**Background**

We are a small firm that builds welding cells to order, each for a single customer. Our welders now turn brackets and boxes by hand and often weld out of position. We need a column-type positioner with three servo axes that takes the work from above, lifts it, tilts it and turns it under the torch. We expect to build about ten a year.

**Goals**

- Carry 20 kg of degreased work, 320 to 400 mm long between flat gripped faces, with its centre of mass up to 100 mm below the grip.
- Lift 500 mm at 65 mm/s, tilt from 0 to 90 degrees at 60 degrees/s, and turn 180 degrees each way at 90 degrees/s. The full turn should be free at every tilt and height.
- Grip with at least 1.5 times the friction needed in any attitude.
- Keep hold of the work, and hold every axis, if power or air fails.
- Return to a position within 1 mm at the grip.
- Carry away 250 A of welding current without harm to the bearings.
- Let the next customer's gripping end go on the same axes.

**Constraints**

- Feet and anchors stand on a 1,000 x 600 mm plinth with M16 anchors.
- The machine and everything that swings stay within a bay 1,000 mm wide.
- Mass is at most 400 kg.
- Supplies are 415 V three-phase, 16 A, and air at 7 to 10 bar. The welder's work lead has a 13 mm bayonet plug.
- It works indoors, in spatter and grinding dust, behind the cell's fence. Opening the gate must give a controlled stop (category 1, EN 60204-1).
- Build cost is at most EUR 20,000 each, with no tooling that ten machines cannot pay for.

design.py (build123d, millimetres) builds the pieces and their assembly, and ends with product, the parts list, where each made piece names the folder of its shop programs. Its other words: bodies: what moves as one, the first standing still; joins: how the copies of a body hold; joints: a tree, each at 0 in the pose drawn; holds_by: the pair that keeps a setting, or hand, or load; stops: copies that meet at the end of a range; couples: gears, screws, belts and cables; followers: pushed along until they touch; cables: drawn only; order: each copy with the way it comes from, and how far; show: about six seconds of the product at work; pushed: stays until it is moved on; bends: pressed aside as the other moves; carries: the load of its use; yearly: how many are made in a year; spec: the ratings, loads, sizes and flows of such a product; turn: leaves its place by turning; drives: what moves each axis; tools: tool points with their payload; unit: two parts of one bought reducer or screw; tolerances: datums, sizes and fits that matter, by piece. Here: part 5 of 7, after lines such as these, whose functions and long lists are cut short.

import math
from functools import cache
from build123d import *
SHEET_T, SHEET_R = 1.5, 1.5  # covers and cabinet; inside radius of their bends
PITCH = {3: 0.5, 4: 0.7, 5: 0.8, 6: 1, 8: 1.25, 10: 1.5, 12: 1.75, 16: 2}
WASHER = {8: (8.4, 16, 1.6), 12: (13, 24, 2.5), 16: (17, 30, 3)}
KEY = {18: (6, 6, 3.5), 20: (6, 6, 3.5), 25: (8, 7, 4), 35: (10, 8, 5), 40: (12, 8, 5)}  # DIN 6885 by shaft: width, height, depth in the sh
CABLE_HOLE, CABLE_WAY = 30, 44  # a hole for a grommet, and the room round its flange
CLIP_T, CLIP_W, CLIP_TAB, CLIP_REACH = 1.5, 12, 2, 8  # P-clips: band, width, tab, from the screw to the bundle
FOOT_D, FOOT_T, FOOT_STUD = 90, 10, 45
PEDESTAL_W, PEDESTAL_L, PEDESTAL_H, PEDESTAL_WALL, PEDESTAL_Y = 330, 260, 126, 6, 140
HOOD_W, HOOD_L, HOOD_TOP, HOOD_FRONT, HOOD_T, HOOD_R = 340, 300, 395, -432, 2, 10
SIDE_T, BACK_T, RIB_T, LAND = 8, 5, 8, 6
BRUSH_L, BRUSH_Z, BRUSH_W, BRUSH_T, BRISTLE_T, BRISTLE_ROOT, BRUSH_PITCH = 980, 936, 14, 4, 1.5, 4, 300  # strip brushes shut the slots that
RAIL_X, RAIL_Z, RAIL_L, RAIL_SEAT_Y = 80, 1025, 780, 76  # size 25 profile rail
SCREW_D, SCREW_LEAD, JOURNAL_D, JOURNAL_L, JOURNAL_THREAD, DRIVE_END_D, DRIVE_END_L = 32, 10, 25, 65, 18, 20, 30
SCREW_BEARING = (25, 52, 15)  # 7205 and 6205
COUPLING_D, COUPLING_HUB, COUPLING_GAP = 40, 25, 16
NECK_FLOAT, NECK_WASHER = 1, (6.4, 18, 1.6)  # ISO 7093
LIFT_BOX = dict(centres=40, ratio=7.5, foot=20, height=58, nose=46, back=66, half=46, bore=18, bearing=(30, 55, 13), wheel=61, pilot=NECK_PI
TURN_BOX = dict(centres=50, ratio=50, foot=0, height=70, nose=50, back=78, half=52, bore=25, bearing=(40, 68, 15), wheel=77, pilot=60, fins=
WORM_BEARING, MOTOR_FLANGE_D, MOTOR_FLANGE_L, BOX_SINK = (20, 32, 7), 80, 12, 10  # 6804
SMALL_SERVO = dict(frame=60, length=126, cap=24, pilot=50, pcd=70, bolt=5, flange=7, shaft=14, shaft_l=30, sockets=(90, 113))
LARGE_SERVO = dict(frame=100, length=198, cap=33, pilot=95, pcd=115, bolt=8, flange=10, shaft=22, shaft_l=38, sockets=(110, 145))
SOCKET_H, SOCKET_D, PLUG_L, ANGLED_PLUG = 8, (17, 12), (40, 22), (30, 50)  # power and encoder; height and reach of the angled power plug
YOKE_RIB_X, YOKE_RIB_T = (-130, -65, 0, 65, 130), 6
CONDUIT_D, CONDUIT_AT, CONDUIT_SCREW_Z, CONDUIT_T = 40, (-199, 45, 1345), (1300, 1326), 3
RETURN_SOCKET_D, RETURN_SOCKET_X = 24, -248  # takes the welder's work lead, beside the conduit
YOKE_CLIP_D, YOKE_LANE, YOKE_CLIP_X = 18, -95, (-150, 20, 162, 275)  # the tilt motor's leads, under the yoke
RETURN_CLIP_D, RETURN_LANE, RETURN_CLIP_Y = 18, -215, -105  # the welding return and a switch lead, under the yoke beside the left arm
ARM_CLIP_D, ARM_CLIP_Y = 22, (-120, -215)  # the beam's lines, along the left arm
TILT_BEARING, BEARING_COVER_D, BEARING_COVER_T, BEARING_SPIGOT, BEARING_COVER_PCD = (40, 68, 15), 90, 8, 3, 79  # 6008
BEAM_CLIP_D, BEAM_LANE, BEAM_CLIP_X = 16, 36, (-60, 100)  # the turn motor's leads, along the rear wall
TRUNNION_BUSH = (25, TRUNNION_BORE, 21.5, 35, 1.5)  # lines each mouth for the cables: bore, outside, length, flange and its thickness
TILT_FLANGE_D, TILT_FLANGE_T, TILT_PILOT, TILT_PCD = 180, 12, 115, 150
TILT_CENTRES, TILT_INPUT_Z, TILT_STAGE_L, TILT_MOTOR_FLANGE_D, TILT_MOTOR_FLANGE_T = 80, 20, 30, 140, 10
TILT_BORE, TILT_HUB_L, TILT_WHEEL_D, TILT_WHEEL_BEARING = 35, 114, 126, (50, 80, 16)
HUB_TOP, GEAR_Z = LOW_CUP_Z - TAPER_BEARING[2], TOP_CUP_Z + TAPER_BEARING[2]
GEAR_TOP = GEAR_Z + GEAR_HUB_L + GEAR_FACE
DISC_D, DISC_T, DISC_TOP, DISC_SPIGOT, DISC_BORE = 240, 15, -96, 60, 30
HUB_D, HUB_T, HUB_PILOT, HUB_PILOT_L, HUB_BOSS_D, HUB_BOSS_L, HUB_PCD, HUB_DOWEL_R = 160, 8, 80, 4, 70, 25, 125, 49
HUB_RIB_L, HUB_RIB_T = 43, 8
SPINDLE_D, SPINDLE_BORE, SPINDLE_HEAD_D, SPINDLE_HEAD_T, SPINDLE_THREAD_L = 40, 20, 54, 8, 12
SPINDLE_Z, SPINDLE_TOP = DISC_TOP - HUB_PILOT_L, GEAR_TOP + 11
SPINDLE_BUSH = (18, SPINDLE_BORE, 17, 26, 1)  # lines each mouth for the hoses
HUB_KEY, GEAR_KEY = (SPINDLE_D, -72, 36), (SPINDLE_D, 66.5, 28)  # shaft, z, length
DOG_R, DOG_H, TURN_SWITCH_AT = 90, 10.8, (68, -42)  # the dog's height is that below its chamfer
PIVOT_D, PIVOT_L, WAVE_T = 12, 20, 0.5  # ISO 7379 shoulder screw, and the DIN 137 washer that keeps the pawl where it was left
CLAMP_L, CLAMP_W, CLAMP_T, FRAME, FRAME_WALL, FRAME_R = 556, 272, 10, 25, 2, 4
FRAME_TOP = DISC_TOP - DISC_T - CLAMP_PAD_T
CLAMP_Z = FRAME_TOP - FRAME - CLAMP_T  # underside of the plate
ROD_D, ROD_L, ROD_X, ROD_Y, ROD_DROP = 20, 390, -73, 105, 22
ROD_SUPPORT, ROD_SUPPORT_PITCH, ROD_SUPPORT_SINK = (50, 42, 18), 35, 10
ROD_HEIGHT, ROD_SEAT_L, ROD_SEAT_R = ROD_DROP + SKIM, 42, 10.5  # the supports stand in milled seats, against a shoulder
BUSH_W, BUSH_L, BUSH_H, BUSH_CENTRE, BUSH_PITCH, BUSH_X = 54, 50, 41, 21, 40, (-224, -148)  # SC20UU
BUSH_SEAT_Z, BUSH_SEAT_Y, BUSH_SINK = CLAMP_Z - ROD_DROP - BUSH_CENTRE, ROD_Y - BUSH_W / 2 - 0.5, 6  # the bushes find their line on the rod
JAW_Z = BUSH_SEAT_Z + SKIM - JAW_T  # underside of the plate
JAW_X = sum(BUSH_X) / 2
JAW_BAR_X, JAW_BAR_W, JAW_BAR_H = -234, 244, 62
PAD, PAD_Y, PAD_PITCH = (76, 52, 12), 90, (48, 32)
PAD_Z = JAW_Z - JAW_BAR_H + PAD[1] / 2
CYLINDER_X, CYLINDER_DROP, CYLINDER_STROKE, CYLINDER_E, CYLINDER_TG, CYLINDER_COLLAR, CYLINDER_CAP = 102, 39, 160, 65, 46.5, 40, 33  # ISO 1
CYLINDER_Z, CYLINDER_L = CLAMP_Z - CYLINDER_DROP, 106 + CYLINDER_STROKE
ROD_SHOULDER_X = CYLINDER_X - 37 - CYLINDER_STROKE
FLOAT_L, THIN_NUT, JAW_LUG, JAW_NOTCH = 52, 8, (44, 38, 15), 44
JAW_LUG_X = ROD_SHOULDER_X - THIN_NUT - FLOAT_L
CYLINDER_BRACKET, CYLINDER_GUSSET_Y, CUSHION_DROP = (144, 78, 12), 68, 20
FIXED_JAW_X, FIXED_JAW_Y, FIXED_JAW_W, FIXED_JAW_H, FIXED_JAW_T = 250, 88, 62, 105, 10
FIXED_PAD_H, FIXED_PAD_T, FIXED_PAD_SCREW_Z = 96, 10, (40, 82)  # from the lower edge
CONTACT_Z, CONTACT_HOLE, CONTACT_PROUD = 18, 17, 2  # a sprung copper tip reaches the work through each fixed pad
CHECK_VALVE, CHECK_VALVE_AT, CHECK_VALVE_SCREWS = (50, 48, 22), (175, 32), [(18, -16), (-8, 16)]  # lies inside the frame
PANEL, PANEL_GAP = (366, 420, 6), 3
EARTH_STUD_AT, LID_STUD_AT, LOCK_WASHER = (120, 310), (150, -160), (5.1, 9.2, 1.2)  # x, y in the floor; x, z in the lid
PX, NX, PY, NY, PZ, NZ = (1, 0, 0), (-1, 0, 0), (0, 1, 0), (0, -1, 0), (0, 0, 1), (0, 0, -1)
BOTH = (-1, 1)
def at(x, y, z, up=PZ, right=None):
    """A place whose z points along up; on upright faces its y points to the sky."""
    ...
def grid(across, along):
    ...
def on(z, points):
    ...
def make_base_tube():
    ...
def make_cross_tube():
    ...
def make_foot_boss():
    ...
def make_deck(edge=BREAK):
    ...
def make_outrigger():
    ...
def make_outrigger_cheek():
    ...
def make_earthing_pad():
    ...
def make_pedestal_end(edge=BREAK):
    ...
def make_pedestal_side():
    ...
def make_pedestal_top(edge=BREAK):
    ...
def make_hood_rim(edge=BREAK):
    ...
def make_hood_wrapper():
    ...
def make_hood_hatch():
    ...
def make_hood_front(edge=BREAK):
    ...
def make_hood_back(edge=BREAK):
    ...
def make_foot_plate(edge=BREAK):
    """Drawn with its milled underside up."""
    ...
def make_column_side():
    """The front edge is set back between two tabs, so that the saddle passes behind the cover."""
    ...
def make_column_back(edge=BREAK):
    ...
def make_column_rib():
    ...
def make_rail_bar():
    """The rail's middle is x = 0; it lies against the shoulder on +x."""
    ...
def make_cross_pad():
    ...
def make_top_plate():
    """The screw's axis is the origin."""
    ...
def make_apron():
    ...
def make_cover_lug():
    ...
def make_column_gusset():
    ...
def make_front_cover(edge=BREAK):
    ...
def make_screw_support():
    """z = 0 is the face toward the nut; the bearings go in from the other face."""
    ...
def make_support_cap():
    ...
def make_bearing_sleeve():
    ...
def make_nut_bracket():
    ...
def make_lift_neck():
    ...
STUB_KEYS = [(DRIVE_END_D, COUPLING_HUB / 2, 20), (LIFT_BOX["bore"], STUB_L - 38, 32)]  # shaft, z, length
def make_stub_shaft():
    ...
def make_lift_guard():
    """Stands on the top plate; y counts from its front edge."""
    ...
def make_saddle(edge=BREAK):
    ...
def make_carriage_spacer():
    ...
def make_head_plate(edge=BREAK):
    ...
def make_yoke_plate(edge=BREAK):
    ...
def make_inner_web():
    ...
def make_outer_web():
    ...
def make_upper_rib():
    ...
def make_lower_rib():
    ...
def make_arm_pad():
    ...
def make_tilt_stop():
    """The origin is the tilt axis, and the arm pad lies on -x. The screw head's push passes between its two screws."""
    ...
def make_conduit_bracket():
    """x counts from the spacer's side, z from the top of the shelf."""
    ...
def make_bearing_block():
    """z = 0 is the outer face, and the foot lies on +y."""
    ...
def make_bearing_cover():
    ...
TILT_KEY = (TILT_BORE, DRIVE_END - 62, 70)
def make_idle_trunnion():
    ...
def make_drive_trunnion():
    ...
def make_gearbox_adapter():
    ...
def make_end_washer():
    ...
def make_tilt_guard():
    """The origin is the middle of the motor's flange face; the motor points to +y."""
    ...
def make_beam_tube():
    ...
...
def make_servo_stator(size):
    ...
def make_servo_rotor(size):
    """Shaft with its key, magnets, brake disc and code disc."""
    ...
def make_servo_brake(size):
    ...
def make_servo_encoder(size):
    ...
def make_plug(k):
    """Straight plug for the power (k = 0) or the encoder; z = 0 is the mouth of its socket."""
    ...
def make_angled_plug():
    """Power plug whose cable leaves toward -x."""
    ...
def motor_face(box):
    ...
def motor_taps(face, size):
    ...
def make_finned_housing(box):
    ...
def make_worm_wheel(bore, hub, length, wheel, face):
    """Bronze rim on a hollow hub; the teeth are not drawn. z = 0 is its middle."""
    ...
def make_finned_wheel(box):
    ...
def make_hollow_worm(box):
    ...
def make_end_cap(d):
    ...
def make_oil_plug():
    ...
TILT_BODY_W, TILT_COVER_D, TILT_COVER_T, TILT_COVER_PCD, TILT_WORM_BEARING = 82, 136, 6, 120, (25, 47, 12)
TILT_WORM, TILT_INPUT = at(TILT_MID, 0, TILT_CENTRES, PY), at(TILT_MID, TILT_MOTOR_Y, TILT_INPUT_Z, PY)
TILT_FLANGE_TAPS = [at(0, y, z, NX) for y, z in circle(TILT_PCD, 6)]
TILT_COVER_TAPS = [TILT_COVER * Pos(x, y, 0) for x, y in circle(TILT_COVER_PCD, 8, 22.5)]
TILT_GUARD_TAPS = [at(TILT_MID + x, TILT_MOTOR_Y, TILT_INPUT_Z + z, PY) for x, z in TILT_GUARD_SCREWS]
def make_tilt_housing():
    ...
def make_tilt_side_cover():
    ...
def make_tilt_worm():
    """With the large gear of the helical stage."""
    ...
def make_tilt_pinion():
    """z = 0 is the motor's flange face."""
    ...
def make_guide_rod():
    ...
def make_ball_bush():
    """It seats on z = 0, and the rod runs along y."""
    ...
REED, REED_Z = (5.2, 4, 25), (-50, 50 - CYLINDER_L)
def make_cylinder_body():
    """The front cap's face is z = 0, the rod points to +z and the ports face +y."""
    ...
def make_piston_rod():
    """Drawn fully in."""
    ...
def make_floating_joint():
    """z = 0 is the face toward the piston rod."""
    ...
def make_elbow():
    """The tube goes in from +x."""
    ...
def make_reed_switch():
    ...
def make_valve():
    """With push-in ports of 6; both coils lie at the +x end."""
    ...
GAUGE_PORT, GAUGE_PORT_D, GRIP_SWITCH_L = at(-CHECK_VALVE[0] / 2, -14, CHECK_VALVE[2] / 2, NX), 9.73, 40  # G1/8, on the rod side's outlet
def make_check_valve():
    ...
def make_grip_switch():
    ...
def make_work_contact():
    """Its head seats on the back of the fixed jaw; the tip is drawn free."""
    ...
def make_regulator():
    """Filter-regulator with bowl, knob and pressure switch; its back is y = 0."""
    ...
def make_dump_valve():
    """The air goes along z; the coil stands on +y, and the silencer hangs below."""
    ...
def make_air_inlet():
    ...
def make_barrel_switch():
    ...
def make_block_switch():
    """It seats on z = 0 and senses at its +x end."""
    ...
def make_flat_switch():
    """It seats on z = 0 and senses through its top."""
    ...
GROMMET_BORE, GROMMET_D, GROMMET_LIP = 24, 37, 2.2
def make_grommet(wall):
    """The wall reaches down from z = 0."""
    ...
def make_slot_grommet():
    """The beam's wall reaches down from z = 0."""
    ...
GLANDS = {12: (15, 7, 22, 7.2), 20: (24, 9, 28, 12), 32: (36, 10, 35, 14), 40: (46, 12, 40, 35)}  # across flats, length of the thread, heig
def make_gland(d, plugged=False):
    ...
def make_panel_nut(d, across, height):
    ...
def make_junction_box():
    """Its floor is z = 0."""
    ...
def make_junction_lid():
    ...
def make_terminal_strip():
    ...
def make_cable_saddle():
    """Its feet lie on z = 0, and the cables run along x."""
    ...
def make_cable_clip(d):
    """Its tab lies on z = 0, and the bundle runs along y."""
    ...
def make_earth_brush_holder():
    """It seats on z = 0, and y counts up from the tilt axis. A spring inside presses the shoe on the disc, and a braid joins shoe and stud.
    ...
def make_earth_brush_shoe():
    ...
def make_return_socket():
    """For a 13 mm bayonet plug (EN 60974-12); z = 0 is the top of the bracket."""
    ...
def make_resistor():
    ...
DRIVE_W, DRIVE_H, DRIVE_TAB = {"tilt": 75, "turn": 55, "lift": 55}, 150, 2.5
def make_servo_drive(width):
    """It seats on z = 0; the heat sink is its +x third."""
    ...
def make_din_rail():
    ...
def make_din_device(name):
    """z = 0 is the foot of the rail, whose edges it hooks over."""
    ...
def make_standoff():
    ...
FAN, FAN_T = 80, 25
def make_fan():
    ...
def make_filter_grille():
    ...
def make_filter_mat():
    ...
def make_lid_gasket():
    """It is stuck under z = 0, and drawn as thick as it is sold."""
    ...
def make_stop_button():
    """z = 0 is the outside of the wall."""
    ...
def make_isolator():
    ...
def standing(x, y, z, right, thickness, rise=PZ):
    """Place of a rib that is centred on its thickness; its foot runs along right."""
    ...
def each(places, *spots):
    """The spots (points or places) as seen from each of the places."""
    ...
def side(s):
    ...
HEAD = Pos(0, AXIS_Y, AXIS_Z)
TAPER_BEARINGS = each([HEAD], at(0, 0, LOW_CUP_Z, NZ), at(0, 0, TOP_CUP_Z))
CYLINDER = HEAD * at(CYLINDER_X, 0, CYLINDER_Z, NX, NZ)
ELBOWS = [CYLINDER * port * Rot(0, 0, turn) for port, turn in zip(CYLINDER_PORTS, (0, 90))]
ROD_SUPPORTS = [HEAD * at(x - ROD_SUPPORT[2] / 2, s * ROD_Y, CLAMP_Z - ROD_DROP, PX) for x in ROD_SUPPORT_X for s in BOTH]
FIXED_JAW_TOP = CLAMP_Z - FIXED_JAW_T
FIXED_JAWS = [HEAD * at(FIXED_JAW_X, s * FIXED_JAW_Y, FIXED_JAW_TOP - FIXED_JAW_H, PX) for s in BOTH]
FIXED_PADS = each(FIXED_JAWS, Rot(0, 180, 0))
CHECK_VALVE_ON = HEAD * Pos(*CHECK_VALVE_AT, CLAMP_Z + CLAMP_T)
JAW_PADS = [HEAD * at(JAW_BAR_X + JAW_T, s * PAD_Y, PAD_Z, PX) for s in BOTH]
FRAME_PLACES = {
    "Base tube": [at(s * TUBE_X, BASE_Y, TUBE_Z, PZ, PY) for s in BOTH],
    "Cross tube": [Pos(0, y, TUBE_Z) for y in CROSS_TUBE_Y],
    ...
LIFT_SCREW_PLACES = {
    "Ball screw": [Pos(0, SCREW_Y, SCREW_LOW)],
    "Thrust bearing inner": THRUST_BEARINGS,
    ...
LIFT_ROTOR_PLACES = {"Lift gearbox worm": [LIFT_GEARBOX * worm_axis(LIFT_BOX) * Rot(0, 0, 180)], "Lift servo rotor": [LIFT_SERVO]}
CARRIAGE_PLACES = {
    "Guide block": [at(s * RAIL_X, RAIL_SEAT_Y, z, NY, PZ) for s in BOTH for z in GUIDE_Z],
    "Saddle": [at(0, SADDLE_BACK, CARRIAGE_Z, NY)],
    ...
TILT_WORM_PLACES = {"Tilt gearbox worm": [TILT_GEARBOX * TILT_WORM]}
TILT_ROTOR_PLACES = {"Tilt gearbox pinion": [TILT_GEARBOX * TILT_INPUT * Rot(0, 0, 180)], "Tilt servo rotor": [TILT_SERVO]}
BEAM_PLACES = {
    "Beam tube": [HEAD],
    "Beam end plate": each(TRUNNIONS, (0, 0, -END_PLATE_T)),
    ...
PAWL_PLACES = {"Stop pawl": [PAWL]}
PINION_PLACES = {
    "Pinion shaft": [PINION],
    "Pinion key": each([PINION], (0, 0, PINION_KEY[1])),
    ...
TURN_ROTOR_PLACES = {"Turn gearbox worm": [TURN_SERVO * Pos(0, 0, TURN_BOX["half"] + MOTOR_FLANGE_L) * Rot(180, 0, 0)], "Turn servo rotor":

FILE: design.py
CLAMP_PLACES = {
    "Spindle": [HEAD],
    "Spindle bush": each([HEAD], at(0, 0, SPINDLE_Z, NZ), (0, 0, SPINDLE_TOP)),
    "Hub key": each([HEAD], (0, 0, HUB_KEY[1])),
    "Gear key": each([HEAD], (0, 0, GEAR_KEY[1])),
    "Spindle bearing cone": TAPER_BEARINGS,
    "Spindle gear": each([HEAD], (0, 0, GEAR_Z)),
    "Spindle lock nut": each([HEAD], (0, 0, GEAR_TOP)),
    "Spindle hub": each([HEAD], (0, 0, DISC_TOP)),
    "Hub rib": [HEAD * Rot(0, 0, 60 * k) * standing(HUB_BOSS_D / 2, 0, DISC_TOP + HUB_T, PX, HUB_RIB_T) for k in range(6)],
    "Rotary disc": each([HEAD], (0, 0, DISC_TOP - DISC_T)),
    "Hub dowel": each([HEAD], (*HUB_DOWEL, FRAME_TOP + 1)),
    "Hub screw": each([HEAD], *on(DISC_TOP + HUB_T, HUB_SCREWS)),
    "Home dog": each([HEAD], (0, -DOG_R, DISC_TOP)),
    "Clamp pad": each([HEAD], (0, 0, FRAME_TOP)),
    "Long frame tube": [HEAD * at(0, s * (CLAMP_W - FRAME) / 2, FRAME_TOP - FRAME / 2, PZ, side(-s)) for s in BOTH],
    "Short frame tube": [HEAD * at(s * (CLAMP_L - FRAME) / 2, 0, FRAME_TOP - FRAME / 2, PZ, (0, s, 0)) for s in BOTH],
    "Clamp plate": each([HEAD], at(0, 0, CLAMP_Z + CLAMP_T, NZ)),
    "Cylinder bracket": each([HEAD], at(CYLINDER_X - CYLINDER_BRACKET[2], 0, CYLINDER_Z, PX)),
    "Cylinder gusset": [HEAD * standing(CYLINDER_X, s * CYLINDER_GUSSET_Y, CLAMP_Z, PX, RIB_T, NZ) for s in BOTH],
    "Cylinder body": [CYLINDER],
    "Cylinder screw": each([CYLINDER], *on(CYLINDER_BRACKET[2], grid(CYLINDER_TG, CYLINDER_TG))),
    "Pipe elbow": ELBOWS[:1],
    "Elbow": ELBOWS[1:],
    "Check valve": [CHECK_VALVE_ON],
    "Check valve screw": each([CHECK_VALVE_ON], *on(CHECK_VALVE[2], CHECK_VALVE_SCREWS)),
    "Grip pressure switch": [CHECK_VALVE_ON * GAUGE_PORT],
    "Reed switch": each([CYLINDER], *[at(0, CYLINDER_E / 2 - 1.5 - REED[1], z, PY) for z in REED_Z]),
    "Rod support": ROD_SUPPORTS,
    "Rod support screw": each(ROD_SUPPORTS, *[at(s * ROD_SUPPORT_PITCH / 2, ROD_HEIGHT - ROD_SUPPORT[1] + ROD_SUPPORT_SINK, ROD_SUPPORT[2] / 2, NY) for s in BOTH]),
    "Rod set screw": each(ROD_SUPPORTS, at(0, -ROD_D / 2 - 8, ROD_SUPPORT[2] / 2, NY)),
    "Guide rod": [HEAD * at(ROD_X - ROD_L / 2, s * ROD_Y, CLAMP_Z - ROD_DROP, PX) for s in BOTH],
    "Fixed jaw foot": [HEAD * at(FIXED_JAW_X, s * FIXED_JAW_Y, CLAMP_Z, NZ) for s in BOTH],
    "Fixed jaw": FIXED_JAWS,
    "Fixed jaw rib": [HEAD * standing(FIXED_JAW_X + FIXED_JAW_T, s * FIXED_JAW_Y + k * (FIXED_JAW_W - YOKE_RIB_T) / 2, FIXED_JAW_TOP, PX, YOKE_RIB_T, NZ) for s in BOTH for k in BOTH],
    "Fixed jaw washer": [HEAD * at(x, y, FIXED_JAW_TOP, NZ) for x, y in fixed_jaw_screws()],
    "Fixed jaw screw": [HEAD * at(x, y, FIXED_JAW_TOP - WASHER[8][2], NZ) for x, y in fixed_jaw_screws()],
    "Fixed pad": FIXED_PADS,
    "Fixed pad screw": each(FIXED_PADS, *[(0, z, FIXED_PAD_T - 6) for z in FIXED_PAD_SCREW_Z]),
    "Work contact": each(FIXED_JAWS, (0, CONTACT_Z, FIXED_JAW_T)),
}

JAW_PLACES = {
    "Jaw plate": each([HEAD], (JAW_X, 0, JAW_Z)),
    "Jaw lug": each([HEAD], at(JAW_LUG_X - JAW_LUG[2], 0, CYLINDER_Z, PX)),
    "Jaw bar": each([HEAD], at(JAW_BAR_X, 0, PAD_Z, PX)),
    "Jaw pad": JAW_PADS,
    "Jaw pad screw": each(JAW_PADS, *on(PAD[2] - 6, grid(*PAD_PITCH))),
    "Ball bush": [HEAD * at(x, s * ROD_Y, BUSH_SEAT_Z, PZ, PY) for x in BUSH_X for s in BOTH],
    "Bush screw": [HEAD * at(x, y, JAW_Z + BUSH_SINK, NZ) for x, y in BUSH_SCREWS],
    "Piston rod": each([CYLINDER], (0, 0, CYLINDER_STROKE)),
    "Rod nut": each([HEAD], at(ROD_SHOULDER_X, 0, CYLINDER_Z, NX)),
    "Floating joint": each([HEAD], at(ROD_SHOULDER_X - THIN_NUT, 0, CYLINDER_Z, PX)),
}

BODIES = {"frame": FRAME_PLACES, "lift screw": LIFT_SCREW_PLACES, "lift rotor": LIFT_ROTOR_PLACES, "carriage": CARRIAGE_PLACES, "tilt worm": TILT_WORM_PLACES, "tilt rotor": TILT_ROTOR_PLACES, "beam": BEAM_PLACES, "pawl": PAWL_PLACES, "pinion": PINION_PLACES, "turn rotor": TURN_ROTOR_PLACES, "clamp": CLAMP_PLACES, "jaw": JAW_PLACES}
PLACES = {name: places for body in BODIES.values() for name, places in body.items()}

STANDARD = {
    name: designation
    for designation, names in {
        "ISO4762 M3x6": ["Board screw"],
        "ISO4762 M3x10": ["Terminal strip screw"],
        "ISO4762 M3x12": ["Tilt switch screw", "Turn limit screw"],
        "ISO4762 M3x20": ["Turn switch screw"],
        "ISO4762 M3x30": ["Valve screw"],
        "ISO4762 M4x6": ["Resistor screw", "Pointer screw"],
        "ISO4762 M4x8": ["Drive screw"],
        "ISO4762 M4x10": ["Tilt guard screw"],
        "ISO4762 M4x20": ["Valve plate screw"],
        "ISO4762 M4x25": ["Junction lid screw"],
        "ISO4762 M4x30": ["Check valve screw"],
        "ISO4762 M5x10": ["Junction box screw"],
        "ISO4762 M5x12": ["Fixed pad screw"],
        "ISO4762 M5x16": ["Cap screw", "Bearing cover screw", "Lift servo screw", "Turn servo screw", "Jaw pad screw", "Tilt gearbox cover screw", "Cabinet screw"],
        "ISO4762 M6x12": ["Conduit bracket screw"],
        "ISO4762 M6x16": ["Bush screw"],
        "ISO4762 M6x20": ["Neck screw", "Guide screw"],
        "ISO4762 M6x25": ["Rail screw"],
        "ISO4762 M6x40": ["Rod support screw", "Earth brush screw"],
        "ISO4762 M6x70": ["Turn gearbox screw"],
        "ISO4762 M6x80": ["Lift gearbox screw"],
        "ISO4762 M8x16": ["Stub screw", "Trunnion screw"],
        "ISO4762 M8x20": ["Tilt servo screw", "Fixed jaw screw"],
        "ISO4762 M8x25": ["Ball nut screw", "Cylinder screw", "Tilt stop screw"],
        "ISO4762 M8x30": ["Nut bracket screw"],
        "ISO4762 M8x35": ["Adapter screw", "Hub screw"],
        "ISO4762 M8x40": ["Turn bracket screw"],
        "ISO4762 M10x10": ["Tilt dog", "Stop dog", "Pawl stop"],
        "ISO4762 M10x20": ["Pinion screw"],
        "ISO4762 M10x35": ["Block screw"],
        "ISO4762 M10x55": ["Head screw"],
        "ISO4762 M10x80": ["Support screw"],
        "ISO4762 M12x12": ["Home dog"],
        "ISO7380 M4x6": ["Hood screw", "DIN rail screw", "Gear tray screw"],
        "ISO7380 M4x8": ["Gear guard screw", "Sill screw"],
        "ISO7380 M4x10": ["Brush screw"],
        "ISO7380 M4x16": ["Filter screw"],
        "ISO7380 M4x40": ["Fan screw"],
        "ISO7380 M5x8": ["Turn guard screw", "Saddle screw", "Hatch screw", "Yoke clip screw", "Arm clip screw", "Beam clip screw"],
        "ISO7380 M5x10": ["Cover screw", "Lid screw", "Lift guard screw", "Corner screw"],
        "ISO10642 M6x12": ["Cartridge screw"],
        "ISO10642 M10x25": ["End washer screw"],
        "ISO4026 M5x8": ["Coupling set screw"],
        "ISO4026 M6x8": ["Rod set screw"],
        "ISO4017 M5x16": ["Roof bolt", "Earth stud"],
        "ISO4017 M8x16": ["Hood bolt", "Regulator bolt"],
        "ISO4017 M8x30": ["Tilt gearbox screw"],
        "ISO4017 M16x35": ["Column bolt"],
        "ISO4032 M4": ["Fan nut", "Filter nut", "Sill nut"],
        "ISO4032 M5": ["Roof nut", "Earth stud nut", "Corner nut"],
        "ISO4032 M8": ["Hood nut"],
        "ISO10511 M4": ["Valve plate nut"],
        "ISO4035 M8x1": ["Lift switch nut"],
        "ISO4035 M16": ["Foot nut"],
        "ISO4035 M16x1.5": ["Rod nut"],
        "ISO7089 M8": ["Fixed jaw washer"],
        "ISO7089 M12": ["Pawl washer"],
        "ISO7089 M16": ["Column washer"],
        "DIN137 M12": ["Pawl spring washer"],
        "ISO2338 8x20": ["Trunnion dowel", "Turn bracket dowel"],
        "ISO2338 8x24": ["Column dowel", "Support dowel", "Adapter dowel"],
        "ISO2338 8x32": ["Block dowel", "Hub dowel"],
        "ISO2338 8x50": ["Head dowel"],
        "CLINCH M5": ["Clinch nut", "Hatch nut"],
    }.items()
    for name in names
}


def placed(name, piece=None):
    piece = piece or make_standard(STANDARD[name])
    return [place * piece for place in PLACES[name]]


if __name__ == "__main__":
    assembly = Compound(
        children=[
            *placed("Base tube", make_base_tube()),  # Base tube
            *placed("Cross tube", make_cross_tube()),  # Cross tube
            *placed("Foot boss", make_foot_boss()),  # Foot boss
            *placed("Levelling foot", make_levelling_foot()),  # Levelling foot
            *placed("Foot nut"),  # Foot nut
            *placed("Deck", make_deck()),  # Deck
            *placed("Outrigger", make_outrigger()),  # Outrigger
            *placed("Outrigger cheek", make_outrigger_cheek()),  # Outrigger cheek
            *placed("Earthing pad", make_earthing_pad()),  # Earthing pad
            *placed("Pedestal end", make_pedestal_end()),  # Pedestal end
            *placed("Pedestal side", make_pedestal_side()),  # Pedestal side
            *placed("Pedestal top", make_pedestal_top()),  # Pedestal top
            *placed("Pedestal grommet", make_grommet(PEDESTAL_WALL)),  # Pedestal grommet
            *placed("Air inlet", make_air_inlet()),  # Air inlet
            *placed("Hood rim", make_hood_rim()),  # Hood rim
            *placed("Hood wrapper", make_hood_wrapper()),  # Hood wrapper
            *placed("Hood front", make_hood_front()),  # Hood front
            *placed("Hood back", make_hood_back()),  # Hood back
            *placed("Hood grommet", make_grommet(HOOD_T)),  # Hood grommet
            *placed("Hatch nut"),  # Hatch nut
            *placed("Hood hatch", make_hood_hatch()),  # Hood hatch
            *placed("Hatch screw"),  # Hatch screw
            *placed("Hood screw"),  # Hood screw
            *placed("Roof bolt"),  # Roof bolt
            *placed("Roof nut"),  # Roof nut
            *placed("Hood bolt"),  # Hood bolt
            *placed("Hood nut"),  # Hood nut
            *placed("Sill screw"),  # Sill screw
            *placed("Sill nut"),  # Sill nut
            *placed("Filter regulator", make_regulator()),  # Filter regulator
            *placed("Dump valve", make_dump_valve()),  # Dump valve
            *placed("Regulator bolt"),  # Regulator bolt
            *placed("Braking resistor", make_resistor()),  # Braking resistor
            *placed("Resistor screw"),  # Resistor screw
            *placed("Foot plate", make_foot_plate()),  # Foot plate
            *placed("Column side", make_column_side()),  # Column side
            *placed("Column back", make_column_back()),  # Column back
            *placed("Column rib", make_column_rib()),  # Column rib
            *placed("Rail bar", make_rail_bar()),  # Rail bar
            *placed("Cross pad", make_cross_pad()),  # Cross pad
            *placed("Top plate", make_top_plate()),  # Top plate
            *placed("Apron", make_apron()),  # Apron
            *placed("Cover lug", make_cover_lug()),  # Cover lug
            *placed("Column gusset", make_column_gusset()),  # Column gusset
            *placed("Column dowel"),  # Column dowel
            *placed("Column washer"),  # Column washer
            *placed("Column bolt"),  # Column bolt
            *placed("Front cover", make_front_cover()),  # Front cover
            *placed("Cover screw"),  # Cover screw
            *placed("Brush holder", make_brush_holder()),  # Brush holder
            *placed("Brush bristles", make_brush_bristles()),  # Brush bristles
            *placed("Brush screw"),  # Brush screw
            *placed("Rail", make_rail()),  # Rail
            *placed("Rail screw"),  # Rail screw
            *placed("Lift limit switch", make_barrel_switch()),  # Lift limit switch
            *placed("Lift switch nut"),  # Lift switch nut
            *placed("Screw support", make_screw_support()),  # Screw support
            *placed("Support dowel"),  # Support dowel
            *placed("Support screw"),  # Support screw
            *placed("Support cap", make_support_cap()),  # Support cap
            *placed("Cap screw"),  # Cap screw
            *placed("Buffer", make_buffer()),  # Buffer
            *placed("Thrust bearing outer", make_outer_ring(*SCREW_BEARING)),  # Thrust bearing outer
            *placed("Floating bearing outer", make_outer_ring(*SCREW_BEARING)),  # Floating bearing outer
            *placed("Lift neck", make_lift_neck()),  # Lift neck
            *placed("Neck washer", make_ring(*NECK_WASHER)),  # Neck washer
            *placed("Neck screw"),  # Neck screw
            *placed("Lift gearbox housing", make_finned_housing(LIFT_BOX)),  # Lift gearbox housing
            *placed("Lift gearbox output bearing", make_sealed_bearing(*LIFT_BOX["bearing"])),  # Lift gearbox output bearing
            *placed("Lift gearbox worm bearing", make_sealed_bearing(*WORM_BEARING)),  # Lift gearbox worm bearing
            *placed("Lift gearbox end cap", make_end_cap(WORM_BEARING[1])),  # Lift gearbox end cap
            *placed("Lift gearbox oil plug", make_oil_plug()),  # Lift gearbox oil plug
            *placed("Lift gearbox screw"),  # Lift gearbox screw
            *placed("Lift servo case", make_servo_case(SMALL_SERVO)),  # Lift servo case
            *placed("Lift servo stator", make_servo_stator(SMALL_SERVO)),  # Lift servo stator
            *placed("Lift servo brake", make_servo_brake(SMALL_SERVO)),  # Lift servo brake
            *placed("Lift servo encoder", make_servo_encoder(SMALL_SERVO)),  # Lift servo encoder
            *placed("Lift servo screw"),  # Lift servo screw
            *placed("Lift servo plug", make_plug(0)),  # Lift servo plug
            *placed("Lift encoder plug", make_plug(1)),  # Lift encoder plug
            *placed("Lift guard", make_lift_guard()),  # Lift guard
            *placed("Lift guard screw"),  # Lift guard screw
            *placed("Cabinet", make_cabinet()),  # Cabinet
            *placed("Cabinet roof", make_cabinet_roof()),  # Cabinet roof
            *placed("Cabinet floor", make_cabinet_floor()),  # Cabinet floor
            *placed("Cabinet rim", make_cabinet_rim()),  # Cabinet rim
            *placed("Corner screw"),  # Corner screw
            *placed("Corner nut"),  # Corner nut
            *placed("Clinch nut"),  # Clinch nut
            *placed("Cabinet grommet", make_grommet(SHEET_T)),  # Cabinet grommet
            *placed("Cabinet lid", make_cabinet_lid()),  # Cabinet lid
            *placed("Lid bay", make_lid_bay()),  # Lid bay
            *placed("Bay side", make_bay_side()),  # Bay side
            *placed("Lid gasket", make_lid_gasket()),  # Lid gasket
            *placed("Lid screw"),  # Lid screw
            *placed("Panel spacer", make_ring(5.3, 10, PANEL_GAP)),  # Panel spacer
            *placed("Mounting plate", make_mounting_plate()),  # Mounting plate
            *placed("Cabinet screw"),  # Cabinet screw
            *placed("Large servo drive", make_servo_drive(DRIVE_W["tilt"])),  # Large servo drive
            *placed("Small servo drive", make_servo_drive(DRIVE_W["lift"])),  # Small servo drive
            *placed("Drive screw"),  # Drive screw
            *placed("DIN rail", make_din_rail()),  # DIN rail
            *placed("DIN rail screw"),  # DIN rail screw
            *placed("Circuit breaker", make_din_device("Circuit breaker")),  # Circuit breaker
            *placed("Contactor", make_din_device("Contactor")),  # Contactor
            *placed("Power supply", make_din_device("Power supply")),  # Power supply
            *placed("Safety relay", make_din_device("Safety relay")),  # Safety relay
            *placed("PLC", make_din_device("PLC")),  # PLC
            *placed("Terminal row", make_din_device("Terminal row")),  # Terminal row
            *placed("Standoff", make_standoff()),  # Standoff
            *placed("Brake board", make_brake_board()),  # Brake board
            *placed("Board screw"),  # Board screw
            *placed("Emergency stop", make_stop_button()),  # Emergency stop
            *placed("Isolator", make_isolator()),  # Isolator
            *placed("Switch nut", make_panel_nut(22, 26, 6)),  # Switch nut
            *placed("Fan", make_fan()),  # Fan
            *placed("Filter mat", make_filter_mat()),  # Filter mat
            *placed("Filter grille", make_filter_grille()),  # Filter grille
            *placed("Filter screw"),  # Filter screw
            *placed("Filter nut"),  # Filter nut
            *placed("Fan screw"),  # Fan screw
            *placed("Fan nut"),  # Fan nut
            *placed("Earth stud"),  # Earth stud
            *placed("Earth lock washer", make_ring(*LOCK_WASHER)),  # Earth lock washer
            *placed("Earth stud nut"),  # Earth stud nut
            *placed("Conduit fitting", make_gland(CONDUIT_D)),  # Conduit fitting
            *placed("Conduit nut", make_panel_nut(CONDUIT_D, 50, 8)),  # Conduit nut
            *placed("Mains gland", make_gland(32)),  # Mains gland
            *placed("Large gland nut", make_panel_nut(32, 41, 7)),  # Large gland nut
            *placed("Roof gland", make_gland(20)),  # Roof gland
            *placed("Roof gland nut", make_panel_nut(20, 26, 6)),  # Roof gland nut
            *placed("Encoder gland", make_gland(12)),  # Encoder gland
            *placed("Cell gland", make_gland(12)),  # Cell gland
            *placed("Small gland nut", make_panel_nut(12, 18, 5)),  # Small gland nut
            *placed("Ball screw", make_ball_screw()),  # Ball screw
            *placed("Thrust bearing inner", make_inner_ring(*SCREW_BEARING)),  # Thrust bearing inner
            *placed("Floating bearing inner", make_inner_ring(*SCREW_BEARING)),  # Floating bearing inner
            *placed("Screw circlip", make_circlip(JOURNAL_D)),  # Screw circlip
            *placed("Bearing sleeve", make_bearing_sleeve()),  # Bearing sleeve
            *placed("Screw lock nut", make_slotted_nut(JOURNAL_D)),  # Screw lock nut
            *placed("Coupling key", make_key(DRIVE_END_D, STUB_KEYS[0][2])),  # Coupling key
            *placed("Coupling hub", make_coupling_hub()),  # Coupling hub
            *placed("Coupling set screw"),  # Coupling set screw
            *placed("Coupling spider", make_coupling_spider()),  # Coupling spider
            *placed("Stub shaft", make_stub_shaft()),  # Stub shaft
            *placed("Stub key", make_key(LIFT_BOX["bore"], STUB_KEYS[1][2])),  # Stub key
            *placed("Lift gearbox wheel", make_finned_wheel(LIFT_BOX)),  # Lift gearbox wheel
            *placed("Stub washer", make_ring(8.4, 23, THICK_WASHER_T)),  # Stub washer
            *placed("Stub screw"),  # Stub screw
            *placed("Lift gearbox worm", make_hollow_worm(LIFT_BOX)),  # Lift gearbox worm
            *placed("Lift servo rotor", make_servo_rotor(SMALL_SERVO)),  # Lift servo rotor
            *placed("Guide block", make_guide_block()),  # Guide block
            *placed("Saddle", make_saddle()),  # Saddle
            *placed("Guide screw"),  # Guide screw
            *placed("Nut bracket", make_nut_bracket()),  # Nut bracket

            *placed("Nut bracket screw"),  # Nut bracket screw
            *placed("Ball nut", make_ball_nut()),  # Ball nut
            *placed("Ball nut screw"),  # Ball nut screw
            *placed("Carriage spacer", make_carriage_spacer()),  # Carriage spacer
            *placed("Head dowel"),  # Head dowel
            *placed("Head plate", make_head_plate()),  # Head plate
            *placed("Head screw"),  # Head screw
            *placed("Yoke plate", make_yoke_plate()),  # Yoke plate
            *placed("Inner web", make_inner_web()),  # Inner web
            *placed("Outer web", make_outer_web()),  # Outer web
            *placed("Upper rib", make_upper_rib()),  # Upper rib
            *placed("Lower rib", make_lower_rib()),  # Lower rib
            *placed("Arm pad", make_arm_pad()),  # Arm pad
            *placed("Conduit bracket", make_conduit_bracket()),  # Conduit bracket
            *placed("Conduit bracket screw"),  # Conduit bracket screw
            *placed("Carriage conduit fitting", make_gland(CONDUIT_D)),  # Carriage conduit fitting
            *placed("Carriage conduit nut", make_panel_nut(CONDUIT_D, 50, 8)),  # Carriage conduit nut
            *placed("Return socket", make_return_socket()),  # Return socket
            *placed("Return socket nut", make_panel_nut(RETURN_SOCKET_D, 30, 6)),  # Return socket nut
            *placed("Yoke clip", make_cable_clip(YOKE_CLIP_D)),  # Yoke clip
            *placed("Return clip", make_cable_clip(RETURN_CLIP_D)),  # Return clip
            *placed("Yoke clip screw"),  # Yoke clip screw
            *placed("Arm clip", make_cable_clip(ARM_CLIP_D)),  # Arm clip
            *placed("Arm clip screw"),  # Arm clip screw
            *placed("Bearing block", make_bearing_block()),  # Bearing block
            *placed("Block dowel"),  # Block dowel
            *placed("Block screw"),  # Block screw
            *placed("Tilt bearing outer", make_outer_ring(*TILT_BEARING)),  # Tilt bearing outer
            *placed("Bearing shim", make_ring(*SHIM)),  # Bearing shim
            *placed("Bearing cover", make_bearing_cover()),  # Bearing cover
            *placed("Bearing cover screw"),  # Bearing cover screw
            *placed("Tilt limit switch", make_flat_switch()),  # Tilt limit switch
            *placed("Tilt switch screw"),  # Tilt switch screw
            *placed("Tilt stop", make_tilt_stop()),  # Tilt stop
            *placed("Tilt stop screw"),  # Tilt stop screw
            *placed("Adapter dowel"),  # Adapter dowel
            *placed("Gearbox adapter", make_gearbox_adapter()),  # Gearbox adapter
            *placed("Adapter screw"),  # Adapter screw
            *placed("Tilt gearbox housing", make_tilt_housing()),  # Tilt gearbox housing
            *placed("Tilt gearbox side cover", make_tilt_side_cover()),  # Tilt gearbox side cover
            *placed("Tilt gearbox cover screw"),  # Tilt gearbox cover screw
            *placed("Tilt gearbox output bearing", make_sealed_bearing(*TILT_WHEEL_BEARING)),  # Tilt gearbox output bearing
            *placed("Tilt gearbox worm bearing", make_sealed_bearing(*TILT_WORM_BEARING)),  # Tilt gearbox worm bearing
            *placed("Tilt gearbox end cap", make_end_cap(TILT_WORM_BEARING[1])),  # Tilt gearbox end cap
            *placed("Tilt gearbox oil plug", make_oil_plug()),  # Tilt gearbox oil plug
            *placed("Tilt gearbox screw"),  # Tilt gearbox screw
            *placed("Tilt servo case", make_servo_case(LARGE_SERVO)),  # Tilt servo case
            *placed("Tilt servo stator", make_servo_stator(LARGE_SERVO)),  # Tilt servo stator
            *placed("Tilt servo brake", make_servo_brake(LARGE_SERVO)),  # Tilt servo brake
            *placed("Tilt servo encoder", make_servo_encoder(LARGE_SERVO)),  # Tilt servo encoder
            *placed("Tilt servo screw"),  # Tilt servo screw
            *placed("Tilt servo plug", make_angled_plug()),  # Tilt servo plug
            *placed("Tilt encoder plug", make_plug(1)),  # Tilt encoder plug
            *placed("Tilt guard", make_tilt_guard()),  # Tilt guard
            *placed("Tilt guard screw"),  # Tilt guard screw
            *placed("Tilt gearbox worm", make_tilt_worm()),  # Tilt gearbox worm
            *placed("Tilt gearbox pinion", make_tilt_pinion()),  # Tilt gearbox pinion
            *placed("Tilt servo rotor", make_servo_rotor(LARGE_SERVO)),  # Tilt servo rotor
            *placed("Beam tube", make_beam_tube()),  # Beam tube
            *placed("Beam end plate", make_beam_end_plate()),  # Beam end plate
            *placed("Shelf", make_shelf()),  # Shelf
            *placed("Shelf gusset", make_shelf_gusset()),  # Shelf gusset
            *placed("Stop block", make_stop_block()),  # Stop block
            *placed("Idle trunnion", make_idle_trunnion()),  # Idle trunnion
            *placed("Trunnion bush", make_flanged_bush(*TRUNNION_BUSH)),  # Trunnion bush
            *placed("Drive trunnion", make_drive_trunnion()),  # Drive trunnion
            *placed("Trunnion dowel"),  # Trunnion dowel
            *placed("Trunnion screw"),  # Trunnion screw
            *placed("Tilt bearing inner", make_inner_ring(*TILT_BEARING)),  # Tilt bearing inner
            *placed("Trunnion circlip", make_circlip(TILT_BEARING[0])),  # Trunnion circlip
            *placed("Tilt key", make_key(TILT_BORE, TILT_KEY[2])),  # Tilt key
            *placed("Tilt gearbox wheel", make_worm_wheel(TILT_BORE, TILT_WHEEL_BEARING[0], TILT_HUB_L, TILT_WHEEL_D, 34)),  # Tilt gearbox wheel
            *placed("End washer", make_end_washer()),  # End washer
            *placed("End washer screw"),  # End washer screw
            *placed("Tilt dog"),  # Tilt dog
            *placed("Stop dog"),  # Stop dog
            *placed("Pointer", make_pointer()),  # Pointer
            *placed("Pointer screw"),  # Pointer screw
            *placed("Cartridge", make_cartridge()),  # Cartridge
            *placed("Cartridge screw"),  # Cartridge screw
            *placed("Spindle bearing cup", make_bearing_cup()),  # Spindle bearing cup
            *placed("Spindle seal", make_shaft_seal()),  # Spindle seal
            *placed("Turn bracket", make_turn_bracket()),  # Turn bracket
            *placed("Turn bracket dowel"),  # Turn bracket dowel
            *placed("Turn bracket screw"),  # Turn bracket screw
            *placed("Turn gearbox housing", make_finned_housing(TURN_BOX)),  # Turn gearbox housing
            *placed("Turn gearbox output bearing", make_sealed_bearing(*TURN_BOX["bearing"])),  # Turn gearbox output bearing
            *placed("Turn gearbox worm bearing", make_sealed_bearing(*WORM_BEARING)),  # Turn gearbox worm bearing
            *placed("Turn gearbox end cap", make_end_cap(WORM_BEARING[1])),  # Turn gearbox end cap
            *placed("Turn gearbox oil plug", make_oil_plug()),  # Turn gearbox oil plug
            *placed("Turn gearbox screw"),  # Turn gearbox screw
            *placed("Turn servo case", make_servo_case(SMALL_SERVO)),  # Turn servo case
            *placed("Turn servo stator", make_servo_stator(SMALL_SERVO)),  # Turn servo stator
            *placed("Turn servo brake", make_servo_brake(SMALL_SERVO)),  # Turn servo brake
            *placed("Turn servo encoder", make_servo_encoder(SMALL_SERVO)),  # Turn servo encoder
            *placed("Turn servo screw"),  # Turn servo screw
            *placed("Turn servo plug", make_plug(0)),  # Turn servo plug
            *placed("Turn encoder plug", make_plug(1)),  # Turn encoder plug
            *placed("Gear tray", make_gear_tray()),  # Gear tray
            *placed("Gear tray screw"),  # Gear tray screw
            *placed("Gear guard", make_gear_guard()),  # Gear guard
            *placed("Left gear guard", make_left_gear_guard()),  # Left gear guard
            *placed("Gear guard lid", make_gear_guard_lid()),  # Gear guard lid
            *placed("Gear guard screw"),  # Gear guard screw
            *placed("Turn guard", make_turn_guard()),  # Turn guard
            *placed("Turn guard screw"),  # Turn guard screw
            *placed("Turn home switch", make_block_switch()),  # Turn home switch
            *placed("Turn switch screw"),  # Turn switch screw
            *placed("Turn limit switch", make_flat_switch()),  # Turn limit switch
            *placed("Turn limit screw"),  # Turn limit screw
            *placed("Pawl stop"),  # Pawl stop
            *placed("Pawl washer"),  # Pawl washer
            *placed("Stop pawl", make_stop_pawl()),  # Stop pawl
            *placed("Pawl spring washer"),  # Pawl spring washer
            *placed("Pawl pivot", make_pawl_pivot()),  # Pawl pivot
            *placed("Earth brush holder", make_earth_brush_holder()),  # Earth brush holder
            *placed("Earth brush shoe", make_earth_brush_shoe()),  # Earth brush shoe
            *placed("Earth brush screw"),  # Earth brush screw
            *placed("Slot grommet", make_slot_grommet()),  # Slot grommet
            *placed("Beam clip", make_cable_clip(BEAM_CLIP_D)),  # Beam clip
            *placed("Beam clip screw"),  # Beam clip screw
            *placed("Junction box", make_junction_box()),  # Junction box
            *placed("Junction box screw"),  # Junction box screw
            *placed("Junction box gland", make_gland(12)),  # Junction box gland
            *placed("Spare gland", make_gland(12, plugged=True)),  # Spare gland
            *placed("Terminal strip", make_terminal_strip()),  # Terminal strip
            *placed("Terminal strip screw"),  # Terminal strip screw
            *placed("Junction box lid", make_junction_lid()),  # Junction box lid
            *placed("Junction lid screw"),  # Junction lid screw
            *placed("Valve plate", make_valve_plate()),  # Valve plate
            *placed("Valve plate screw"),  # Valve plate screw
            *placed("Valve plate nut"),  # Valve plate nut
            *placed("Clamp valve", make_valve()),  # Clamp valve
            *placed("Valve screw"),  # Valve screw
            *placed("Cable saddle", make_cable_saddle()),  # Cable saddle
            *placed("Saddle screw"),  # Saddle screw
            *placed("Pinion shaft", make_pinion_shaft()),  # Pinion shaft
            *placed("Pinion key", make_key(TURN_BOX["bore"], PINION_KEY[2])),  # Pinion key
            *placed("Turn gearbox wheel", make_finned_wheel(TURN_BOX)),  # Turn gearbox wheel
            *placed("Pinion washer", make_ring(10.5, 28, THICK_WASHER_T)),  # Pinion washer
            *placed("Pinion screw"),  # Pinion screw
            *placed("Turn gearbox worm", make_hollow_worm(TURN_BOX)),  # Turn gearbox worm
            *placed("Turn servo rotor", make_servo_rotor(SMALL_SERVO)),  # Turn servo rotor
            *placed("Spindle", make_spindle()),  # Spindle
            *placed("Spindle bush", make_flanged_bush(*SPINDLE_BUSH)),  # Spindle bush
            *placed("Hub key", make_key(SPINDLE_D, HUB_KEY[2])),  # Hub key
            *placed("Gear key", make_key(SPINDLE_D, GEAR_KEY[2], square=True)),  # Gear key
            *placed("Spindle bearing cone", make_bearing_cone()),  # Spindle bearing cone
            *placed("Spindle gear", make_spindle_gear()),  # Spindle gear
            *placed("Spindle lock nut", make_slotted_nut(SPINDLE_D)),  # Spindle lock nut
            *placed("Spindle hub", make_spindle_hub()),  # Spindle hub
            *placed("Hub rib", make_hub_rib()),  # Hub rib
            *placed("Rotary disc", make_rotary_disc()),  # Rotary disc
            *placed("Hub dowel"),  # Hub dowel
            *placed("Hub screw"),  # Hub screw
            *placed("Home dog"),  # Home dog
            *placed("Clamp pad", make_clamp_pad()),  # Clamp pad
            *placed("Long frame tube", make_long_frame_tube()),  # Long frame tube
            *placed("Short frame tube", make_short_frame_tube()),  # Short frame tube
            *placed("Clamp plate", make_clamp_plate()),  # Clamp plate
            *placed("Cylinder bracket", make_cylinder_bracket()),  # Cylinder bracket
            *placed("Cylinder gusset", make_cylinder_gusset()),  # Cylinder gusset
            *placed("Cylinder body", make_cylinder_body()),  # Cylinder body
            *placed("Cylinder screw"),  # Cylinder screw
            *placed("Pipe elbow", make_elbow()),  # Pipe elbow
            *placed("Elbow", make_elbow()),  # Elbow
            *placed("Check valve", make_check_valve()),  # Check valve
            *placed("Check valve screw"),  # Check valve screw
            *placed("Grip pressure switch", make_grip_switch()),  # Grip pressure switch
            *placed("Reed switch", make_reed_switch()),  # Reed switch
            *placed("Rod support", make_rod_support()),  # Rod support
            *placed("Rod support screw"),  # Rod support screw
            *placed("Rod set screw"),  # Rod set screw
            *placed("Guide rod", make_guide_rod()),  # Guide rod
            *placed("Fixed jaw foot", make_fixed_jaw_foot()),  # Fixed jaw foot
            *placed("Fixed jaw", make_fixed_jaw()),  # Fixed jaw
            *placed("Fixed jaw rib", make_fixed_jaw_rib()),  # Fixed jaw rib
            *placed("Fixed jaw washer"),  # Fixed jaw washer
            *placed("Fixed jaw screw"),  # Fixed jaw screw
            *placed("Fixed pad", make_fixed_pad()),  # Fixed pad
            *placed("Fixed pad screw"),  # Fixed pad screw
            *placed("Work contact", make_work_contact()),  # Work contact
            *placed("Jaw plate", make_jaw_plate()),  # Jaw plate
            *placed("Jaw lug", make_jaw_lug()),  # Jaw lug
            *placed("Jaw bar", make_jaw_bar()),  # Jaw bar
            *placed("Jaw pad", make_jaw_pad()),  # Jaw pad
            *placed("Jaw pad screw"),  # Jaw pad screw
            *placed("Ball bush", make_ball_bush()),  # Ball bush
            *placed("Bush screw"),  # Bush screw
            *placed("Piston rod", make_piston_rod()),  # Piston rod
            *placed("Rod nut"),  # Rod nut
            *placed("Floating joint", make_floating_joint()),  # Floating joint
        ]
    )


# ================================================================== product
BLUE, YELLOW, GREY, BLACKENED, BRIGHT = "#17589a paint", "#f7b515 paint", "#9a9c98 paint", "blackened steel", "bright steel"
MILD, SHEET, MEDIUM, ALLOY, LIGHT = "mild steel S235", "steel DC01", "steel C45", "alloy steel 42CrMo4", "aluminium 6061-T6"


def made(material, finish, *names):
    return {name: {"folder": name.lower().replace(" ", "_"), "material": material, "finish": finish} for name in names}


def bought(title, material, finish, grams, threads=()):
    return {"bought": title, "material": material, "finish": finish, "grams": grams} | ({"threads": list(threads)} if threads else {})


def xyz(place):
    return [round(v, 3) for v in (place.position if isinstance(place, Location) else place)]


def threads(places, d, depth, pitch=None, male=False):
    """From each place down its own z."""
    return [{"male": male, "d": d, "pitch": pitch or PITCH[d], "from": xyz(place), "to": xyz(place * Pos(0, 0, -depth))} for place in each([Pos()], *places)]


def stud(z, d, length, pitch=None):
    return threads([(0, 0, z)], d, length, pitch, True)


def servo_pieces(name, title, size, grams):
    parts = {"case": ("aluminium", "#26272a paint"), "stator": ("electrical steel and copper", "copper"), "rotor": ("steel", BRIGHT), "brake": ("steel", "zinc steel"), "encoder": ("FR4", "green plastic")}
    sockets = [thread for socket, d in zip(servo_sockets(size), SOCKET_D) for thread in threads([socket], d, SOCKET_H, 1)]
    pieces = {f"{name} servo {part}": bought(title, *look, weight, sockets if part == "case" else ()) for (part, look), weight in zip(parts.items(), grams)}
    plugs = {"servo": ("circular power plug M17, 5 + PE, keyed, IP67, 630 V 14 A, for cables of 9 to 12", 60), "encoder": ("circular cable plug M12, 8 poles, keyed, IP67, 30 V 2 A", 22)}
    return pieces | {f"{name} {kind} plug": bought(plug, "PA6", "black plastic", weight, stud(0, d, SOCKET_H - 1, 1)) for (kind, (plug, weight)), d in zip(plugs.items(), SOCKET_D)}


def gearbox_pieces(name, title, taps, **grams):
    looks = {"housing": ("aluminium", "aluminium"), "side_cover": ("aluminium", "aluminium"), "wheel": ("phosphor bronze", "bronze"), "end_cap": ("steel", "zinc steel")}
    return {f"{name} gearbox {part.replace('_', ' ')}": bought(title, *looks.get(part, ("steel", BRIGHT)), weight, taps if part == "housing" else ()) for part, weight in grams.items()}


def bearing_pieces(name, title, inner, outer):
    return {f"{name} inner": bought(title, "bearing steel 100Cr6", "ground steel", inner), f"{name} outer": bought(title, "bearing steel 100Cr6", "ground steel", outer)}


def key_piece(d, length, ends="round"):
    width, height, _ = KEY[d]
    return bought(f"{ends}-ended shaft key {width} x {height} x {length} to DIN 6885", MEDIUM, BRIGHT, round(width * height * length * 0.0074, 1))


def grommet_piece(wall):
    title = f"rubber grommet for a {CABLE_HOLE} mm hole, {CABLE_HOLE} x {GROMMET_BORE}, {wall} mm panel"
    return bought(title, "rubber", "black rubber", round(3.6 + 0.3 * wall, 1)) | {"flexible": True}


def clip_piece(d):
    return bought(f"rubber-lined P-clip {d}, DIN 3016, band {CLIP_W}, for M5", "steel", "black rubber", round(2 + 0.35 * d))


def bush_piece(size, grams):
    return bought("flanged plain bush {} x {} x {}, flange {}, plastic".format(*size), "acetal (POM)", "black plastic", grams)


def nut_piece(d, height, grams):
    return bought(f"hex lock nut M{d} x 1.5, nylon", "PA6", "black plastic", grams, threads([(0, 0, height)], d, height, 1.5))


SMALL_SERVO_TITLE = "AC servo motor 400 V, 400 W, 3000 rpm, 1.27 N m, 1.4 A, with 24 V brake and 17-bit absolute encoder"
LARGE_SERVO_TITLE = "AC servo motor 400 V, 1.5 kW, 3000 rpm, 4.9 N m, 4.7 A, with 24 V brake and 17-bit absolute encoder"
BALL_SCREW_TITLE = f"ball screw and nut {SCREW_D} x {SCREW_LEAD}, thread {SCREW_L} long, 47.1 kN"
CYLINDER_TITLE = f"ISO air cylinder 50 x {CYLINDER_STROKE}, magnetic piston, 1178 N at 6 bar"
TAPER_TITLE, COUPLING_TITLE = "taper roller bearing 32008, 40 x 68 x 19", "jaw coupling 40 x 66, bores 20 with keyways, 17 N m"
BRUSH_TITLE, FILTER_TITLE = f"strip brush {BRUSH_L} long, flame-retardant bristles, in its holder", f"fan filter {FAN} x {FAN} with mat, IP54"
EARTH_BRUSH_TITLE = "spring-loaded welding earth brush 250 A in an insulating holder, stud M10"
FLAT_SWITCH_PIECE = bought("inductive proximity switch, flat 30.5 x 18 x 10, top sensing, 5 mm, PNP, 24 V", "PBT", "black plastic", 12)
CONDUIT_FITTING = bought(f"conduit fitting M{CONDUIT_D} x 1.5, straight, nylon", "PA6", "black plastic", 55, stud(0, CONDUIT_D, GLANDS[CONDUIT_D][1], 1.5))
SMALL_GLAND = bought("nylon gland M12 x 1.5 for cables to 7 mm", "PA6", "black plastic", 4, stud(0, 12, GLANDS[12][1], 1.5))

PIECES = {
    **made(MILD, BLUE, "Base tube", "Cross tube", "Foot boss", "Deck", "Outrigger", "Outrigger cheek", "Earthing pad", "Pedestal end", "Pedestal side", "Pedestal top"),
    **made("stainless steel 304", "stainless steel", "Hood rim", "Hood wrapper", "Hood front", "Hood back", "Hood hatch"),
    **made(MILD, BLUE, "Foot plate", "Column side", "Column back", "Column rib", "Rail bar", "Cross pad", "Top plate", "Apron", "Cover lug", "Column gusset"),
    **made(SHEET, YELLOW, "Front cover", "Lift guard", "Tilt guard", "Turn guard", "Gear guard", "Left gear guard", "Gear guard lid", "Gear tray"),
    **made(MEDIUM, BLACKENED, "Screw support", "Support cap", "Bearing sleeve", "Lift neck", "Bearing cover", "Gearbox adapter", "End washer", "Cartridge", "Tilt stop", "Stop pawl"),
    **made(ALLOY, BLACKENED, "Stub shaft", "Idle trunnion", "Drive trunnion", "Spindle"),
    **made(MILD, BLUE, "Saddle", "Carriage spacer", "Head plate", "Yoke plate", "Inner web", "Outer web", "Upper rib", "Lower rib", "Arm pad", "Conduit bracket"),
    **made(MEDIUM, "steel", "Bearing block", "Rotary disc"),
    **made(MILD, BLUE, "Beam tube", "Beam end plate", "Shelf", "Shelf gusset", "Stop block", "Turn bracket", "Spindle hub", "Hub rib"),
    **made("case-hardening steel 16MnCr5", BRIGHT, "Spindle gear", "Pinion shaft"),
    **made(MILD, BLUE, "Clamp plate", "Long frame tube", "Short frame tube", "Clamp pad", "Cylinder bracket", "Cylinder gusset", "Jaw plate", "Jaw lug", "Jaw bar", "Fixed jaw foot", "Fixed jaw", "Fixed jaw rib"),
    **made(LIGHT, "aluminium", "Nut bracket", "Rod support", "Valve plate"),
    **made("aluminium 5052-H32", "aluminium", "Mounting plate"),
    **made("stainless steel 304", "stainless steel", "Pointer"),
    **made("phenolic laminate", "#b8935a plastic", "Jaw pad"),
    **made("phenolic laminate", "white plastic", "Fixed pad"),
    **made(SHEET, GREY, "Cabinet", "Cabinet roof", "Cabinet floor", "Cabinet rim", "Cabinet lid", "Lid bay", "Bay side"),
    **made("FR4", "green plastic", "Brake board"),
    **{name: {"bought": designation} for name, designation in STANDARD.items()},
    **servo_pieces("Lift", SMALL_SERVO_TITLE, SMALL_SERVO, (480, 560, 330, 290, 40)),
    **servo_pieces("Turn", SMALL_SERVO_TITLE, SMALL_SERVO, (480, 560, 330, 290, 40)),
    **servo_pieces("Tilt", LARGE_SERVO_TITLE, LARGE_SERVO, (1500, 2400, 1400, 900, 80)),
    **gearbox_pieces("Lift", "worm gearbox, centres 40, ratio 7.5, hollow shaft 18", threads(motor_taps(motor_face(LIFT_BOX), SMALL_SERVO), 5, MOTOR_FLANGE_L), housing=1300, wheel=560, worm=170, output_bearing=115, worm_bearing=18, end_cap=12, oil_plug=6),
    **gearbox_pieces("Turn", "worm gearbox, centres 50, ratio 50, hollow shaft 25, backlash set to 6 arcmin", threads(motor_taps(motor_face(TURN_BOX), SMALL_SERVO), 5, MOTOR_FLANGE_L), housing=1700, wheel=1150, worm=220, output_bearing=190, worm_bearing=18, end_cap=12, oil_plug=6),
    **gearbox_pieces(
        "Tilt",
        "helical worm gearbox, centres 80, ratio 90, hollow shaft 35, flange 180",
        threads(motor_taps(TILT_INPUT, LARGE_SERVO), 8, TILT_MOTOR_FLANGE_T + 2) + threads(TILT_GUARD_TAPS, 4, 8) + threads(TILT_FLANGE_TAPS, 8, TILT_FLANGE_T + 2) + threads(TILT_COVER_TAPS, 5, 12),
        housing=5200, side_cover=300, wheel=3700, worm=1700, pinion=90, output_bearing=260, worm_bearing=80, end_cap=25, oil_plug=6,
    ),
    **bearing_pieces("Thrust bearing", "angular contact ball bearing 7205, 25 x 52 x 15, sealed", 45, 85),
    **bearing_pieces("Floating bearing", "deep groove ball bearing 6205-2RS, 25 x 52 x 15", 45, 85),
    **bearing_pieces("Tilt bearing", "deep groove ball bearing 6008-2RS, 40 x 68 x 15", 70, 120),
    "Spindle bearing cup": bought(TAPER_TITLE, "bearing steel 100Cr6", "ground steel", 89),
    "Spindle bearing cone": bought(TAPER_TITLE, "bearing steel 100Cr6", "ground steel", 181),
    "Spindle seal": bought("rotary shaft seal 55 x 68 x 8, type A, nbr", "rubber NBR", "black rubber", 18),
    "Screw circlip": bought("shaft circlip DIN 471 25 x 1.2, groove 23.9 x 1.3", "spring steel", BLACKENED, 1.9),
    "Trunnion circlip": bought("shaft circlip DIN 471 40 x 1.75, groove 37.5 x 1.85", "spring steel", BLACKENED, 6),
    "Screw lock nut": bought("self-locking slotted nut KM5, M25 x 1.5", "steel", BLACKENED, 28, threads([(0, 0, LOCK_NUTS[25][1])], 25, LOCK_NUTS[25][1], 1.5)),
    "Spindle lock nut": bought("self-locking slotted nut KM8, M40 x 1.5", "steel", BLACKENED, 85, threads([(0, 0, LOCK_NUTS[40][1])], 40, LOCK_NUTS[40][1], 1.5)),
    "Coupling key": key_piece(DRIVE_END_D, STUB_KEYS[0][2]),
    "Stub key": key_piece(LIFT_BOX["bore"], STUB_KEYS[1][2]),
    "Tilt key": key_piece(TILT_BORE, TILT_KEY[2]),
    "Pinion key": key_piece(TURN_BOX["bore"], PINION_KEY[2]),
    "Hub key": key_piece(SPINDLE_D, HUB_KEY[2]),
    "Gear key": key_piece(SPINDLE_D, GEAR_KEY[2], "square"),
    "Bearing shim": bought("shim ring 55 x 68 x 1, steel, DIN 988", "steel", BRIGHT, 10),
    "Stub washer": bought("hardened clamping washer DIN 6340 M8, 23 x 4", "steel", BLACKENED, 11),
    "Pinion washer": bought("hardened clamping washer DIN 6340 M10, 28 x 4", "steel", BLACKENED, 16),
    "Neck washer": bought("large washer ISO 7093 M6, 6.4 x 18 x 1.6", "steel", "zinc steel", 2.8),
    "Pawl pivot": bought(f"shoulder screw {PIVOT_D} x {PIVOT_L}, M10, ISO 7379, 12.9", "steel", BLACKENED, 39, stud(-PIVOT_NECK, 10, PIVOT_THREAD)),
    "Earth lock washer": bought("spring lock washer M5, DIN 127 B, 5.1 x 9.2 x 1.2", "spring steel", "zinc steel", 0.4),
    "Levelling foot": bought("levelling foot, steel base 90, M16 x 45, 2000 kg", "steel", "#8a6a45 paint", 560, stud(FOOT_T + FOOT_STUD, 16, FOOT_STUD)),
    "Rail": bought(f"profile rail 25, {RAIL_L} long", "bearing steel", "ground steel", 2500),
    "Guide block": bought("profile rail carriage 25, standard, 26.5 kN", "bearing steel", "ground steel", 510, threads(GUIDE_TAPS, 6, 8)),
    "Ball screw": bought(BALL_SCREW_TITLE, "bearing steel", BRIGHT, 4200, stud(SCREW_L + JOURNAL_L, JOURNAL_D, JOURNAL_THREAD, 1.5)),
    "Ball nut": bought(BALL_SCREW_TITLE, "bearing steel", "grey steel", 935),
    "Buffer": bought("polyurethane stop buffer 20 x 25, 90 Shore A, 500 N/mm, stud M6 x 8", "TPU", "black rubber", 14, stud(0, 6, 8)),
    "Brush holder": bought(BRUSH_TITLE, "aluminium", "black paint", 145),
    "Brush bristles": bought(BRUSH_TITLE, "PA6", "black plastic", 35) | {"flexible": True},
    "Coupling hub": bought(COUPLING_TITLE, "aluminium", "aluminium", 72, threads([HUB_SET_SCREW], 5, (COUPLING_D - DRIVE_END_D) / 2)),
    "Coupling spider": bought("coupling spider 40, polyurethane 98 Shore A", "TPU", "red plastic", 9),
    "Guide rod": bought(f"hardened shaft {ROD_D} g6 x {ROD_L}, chromed", "hardened shaft steel", "chrome", 960),
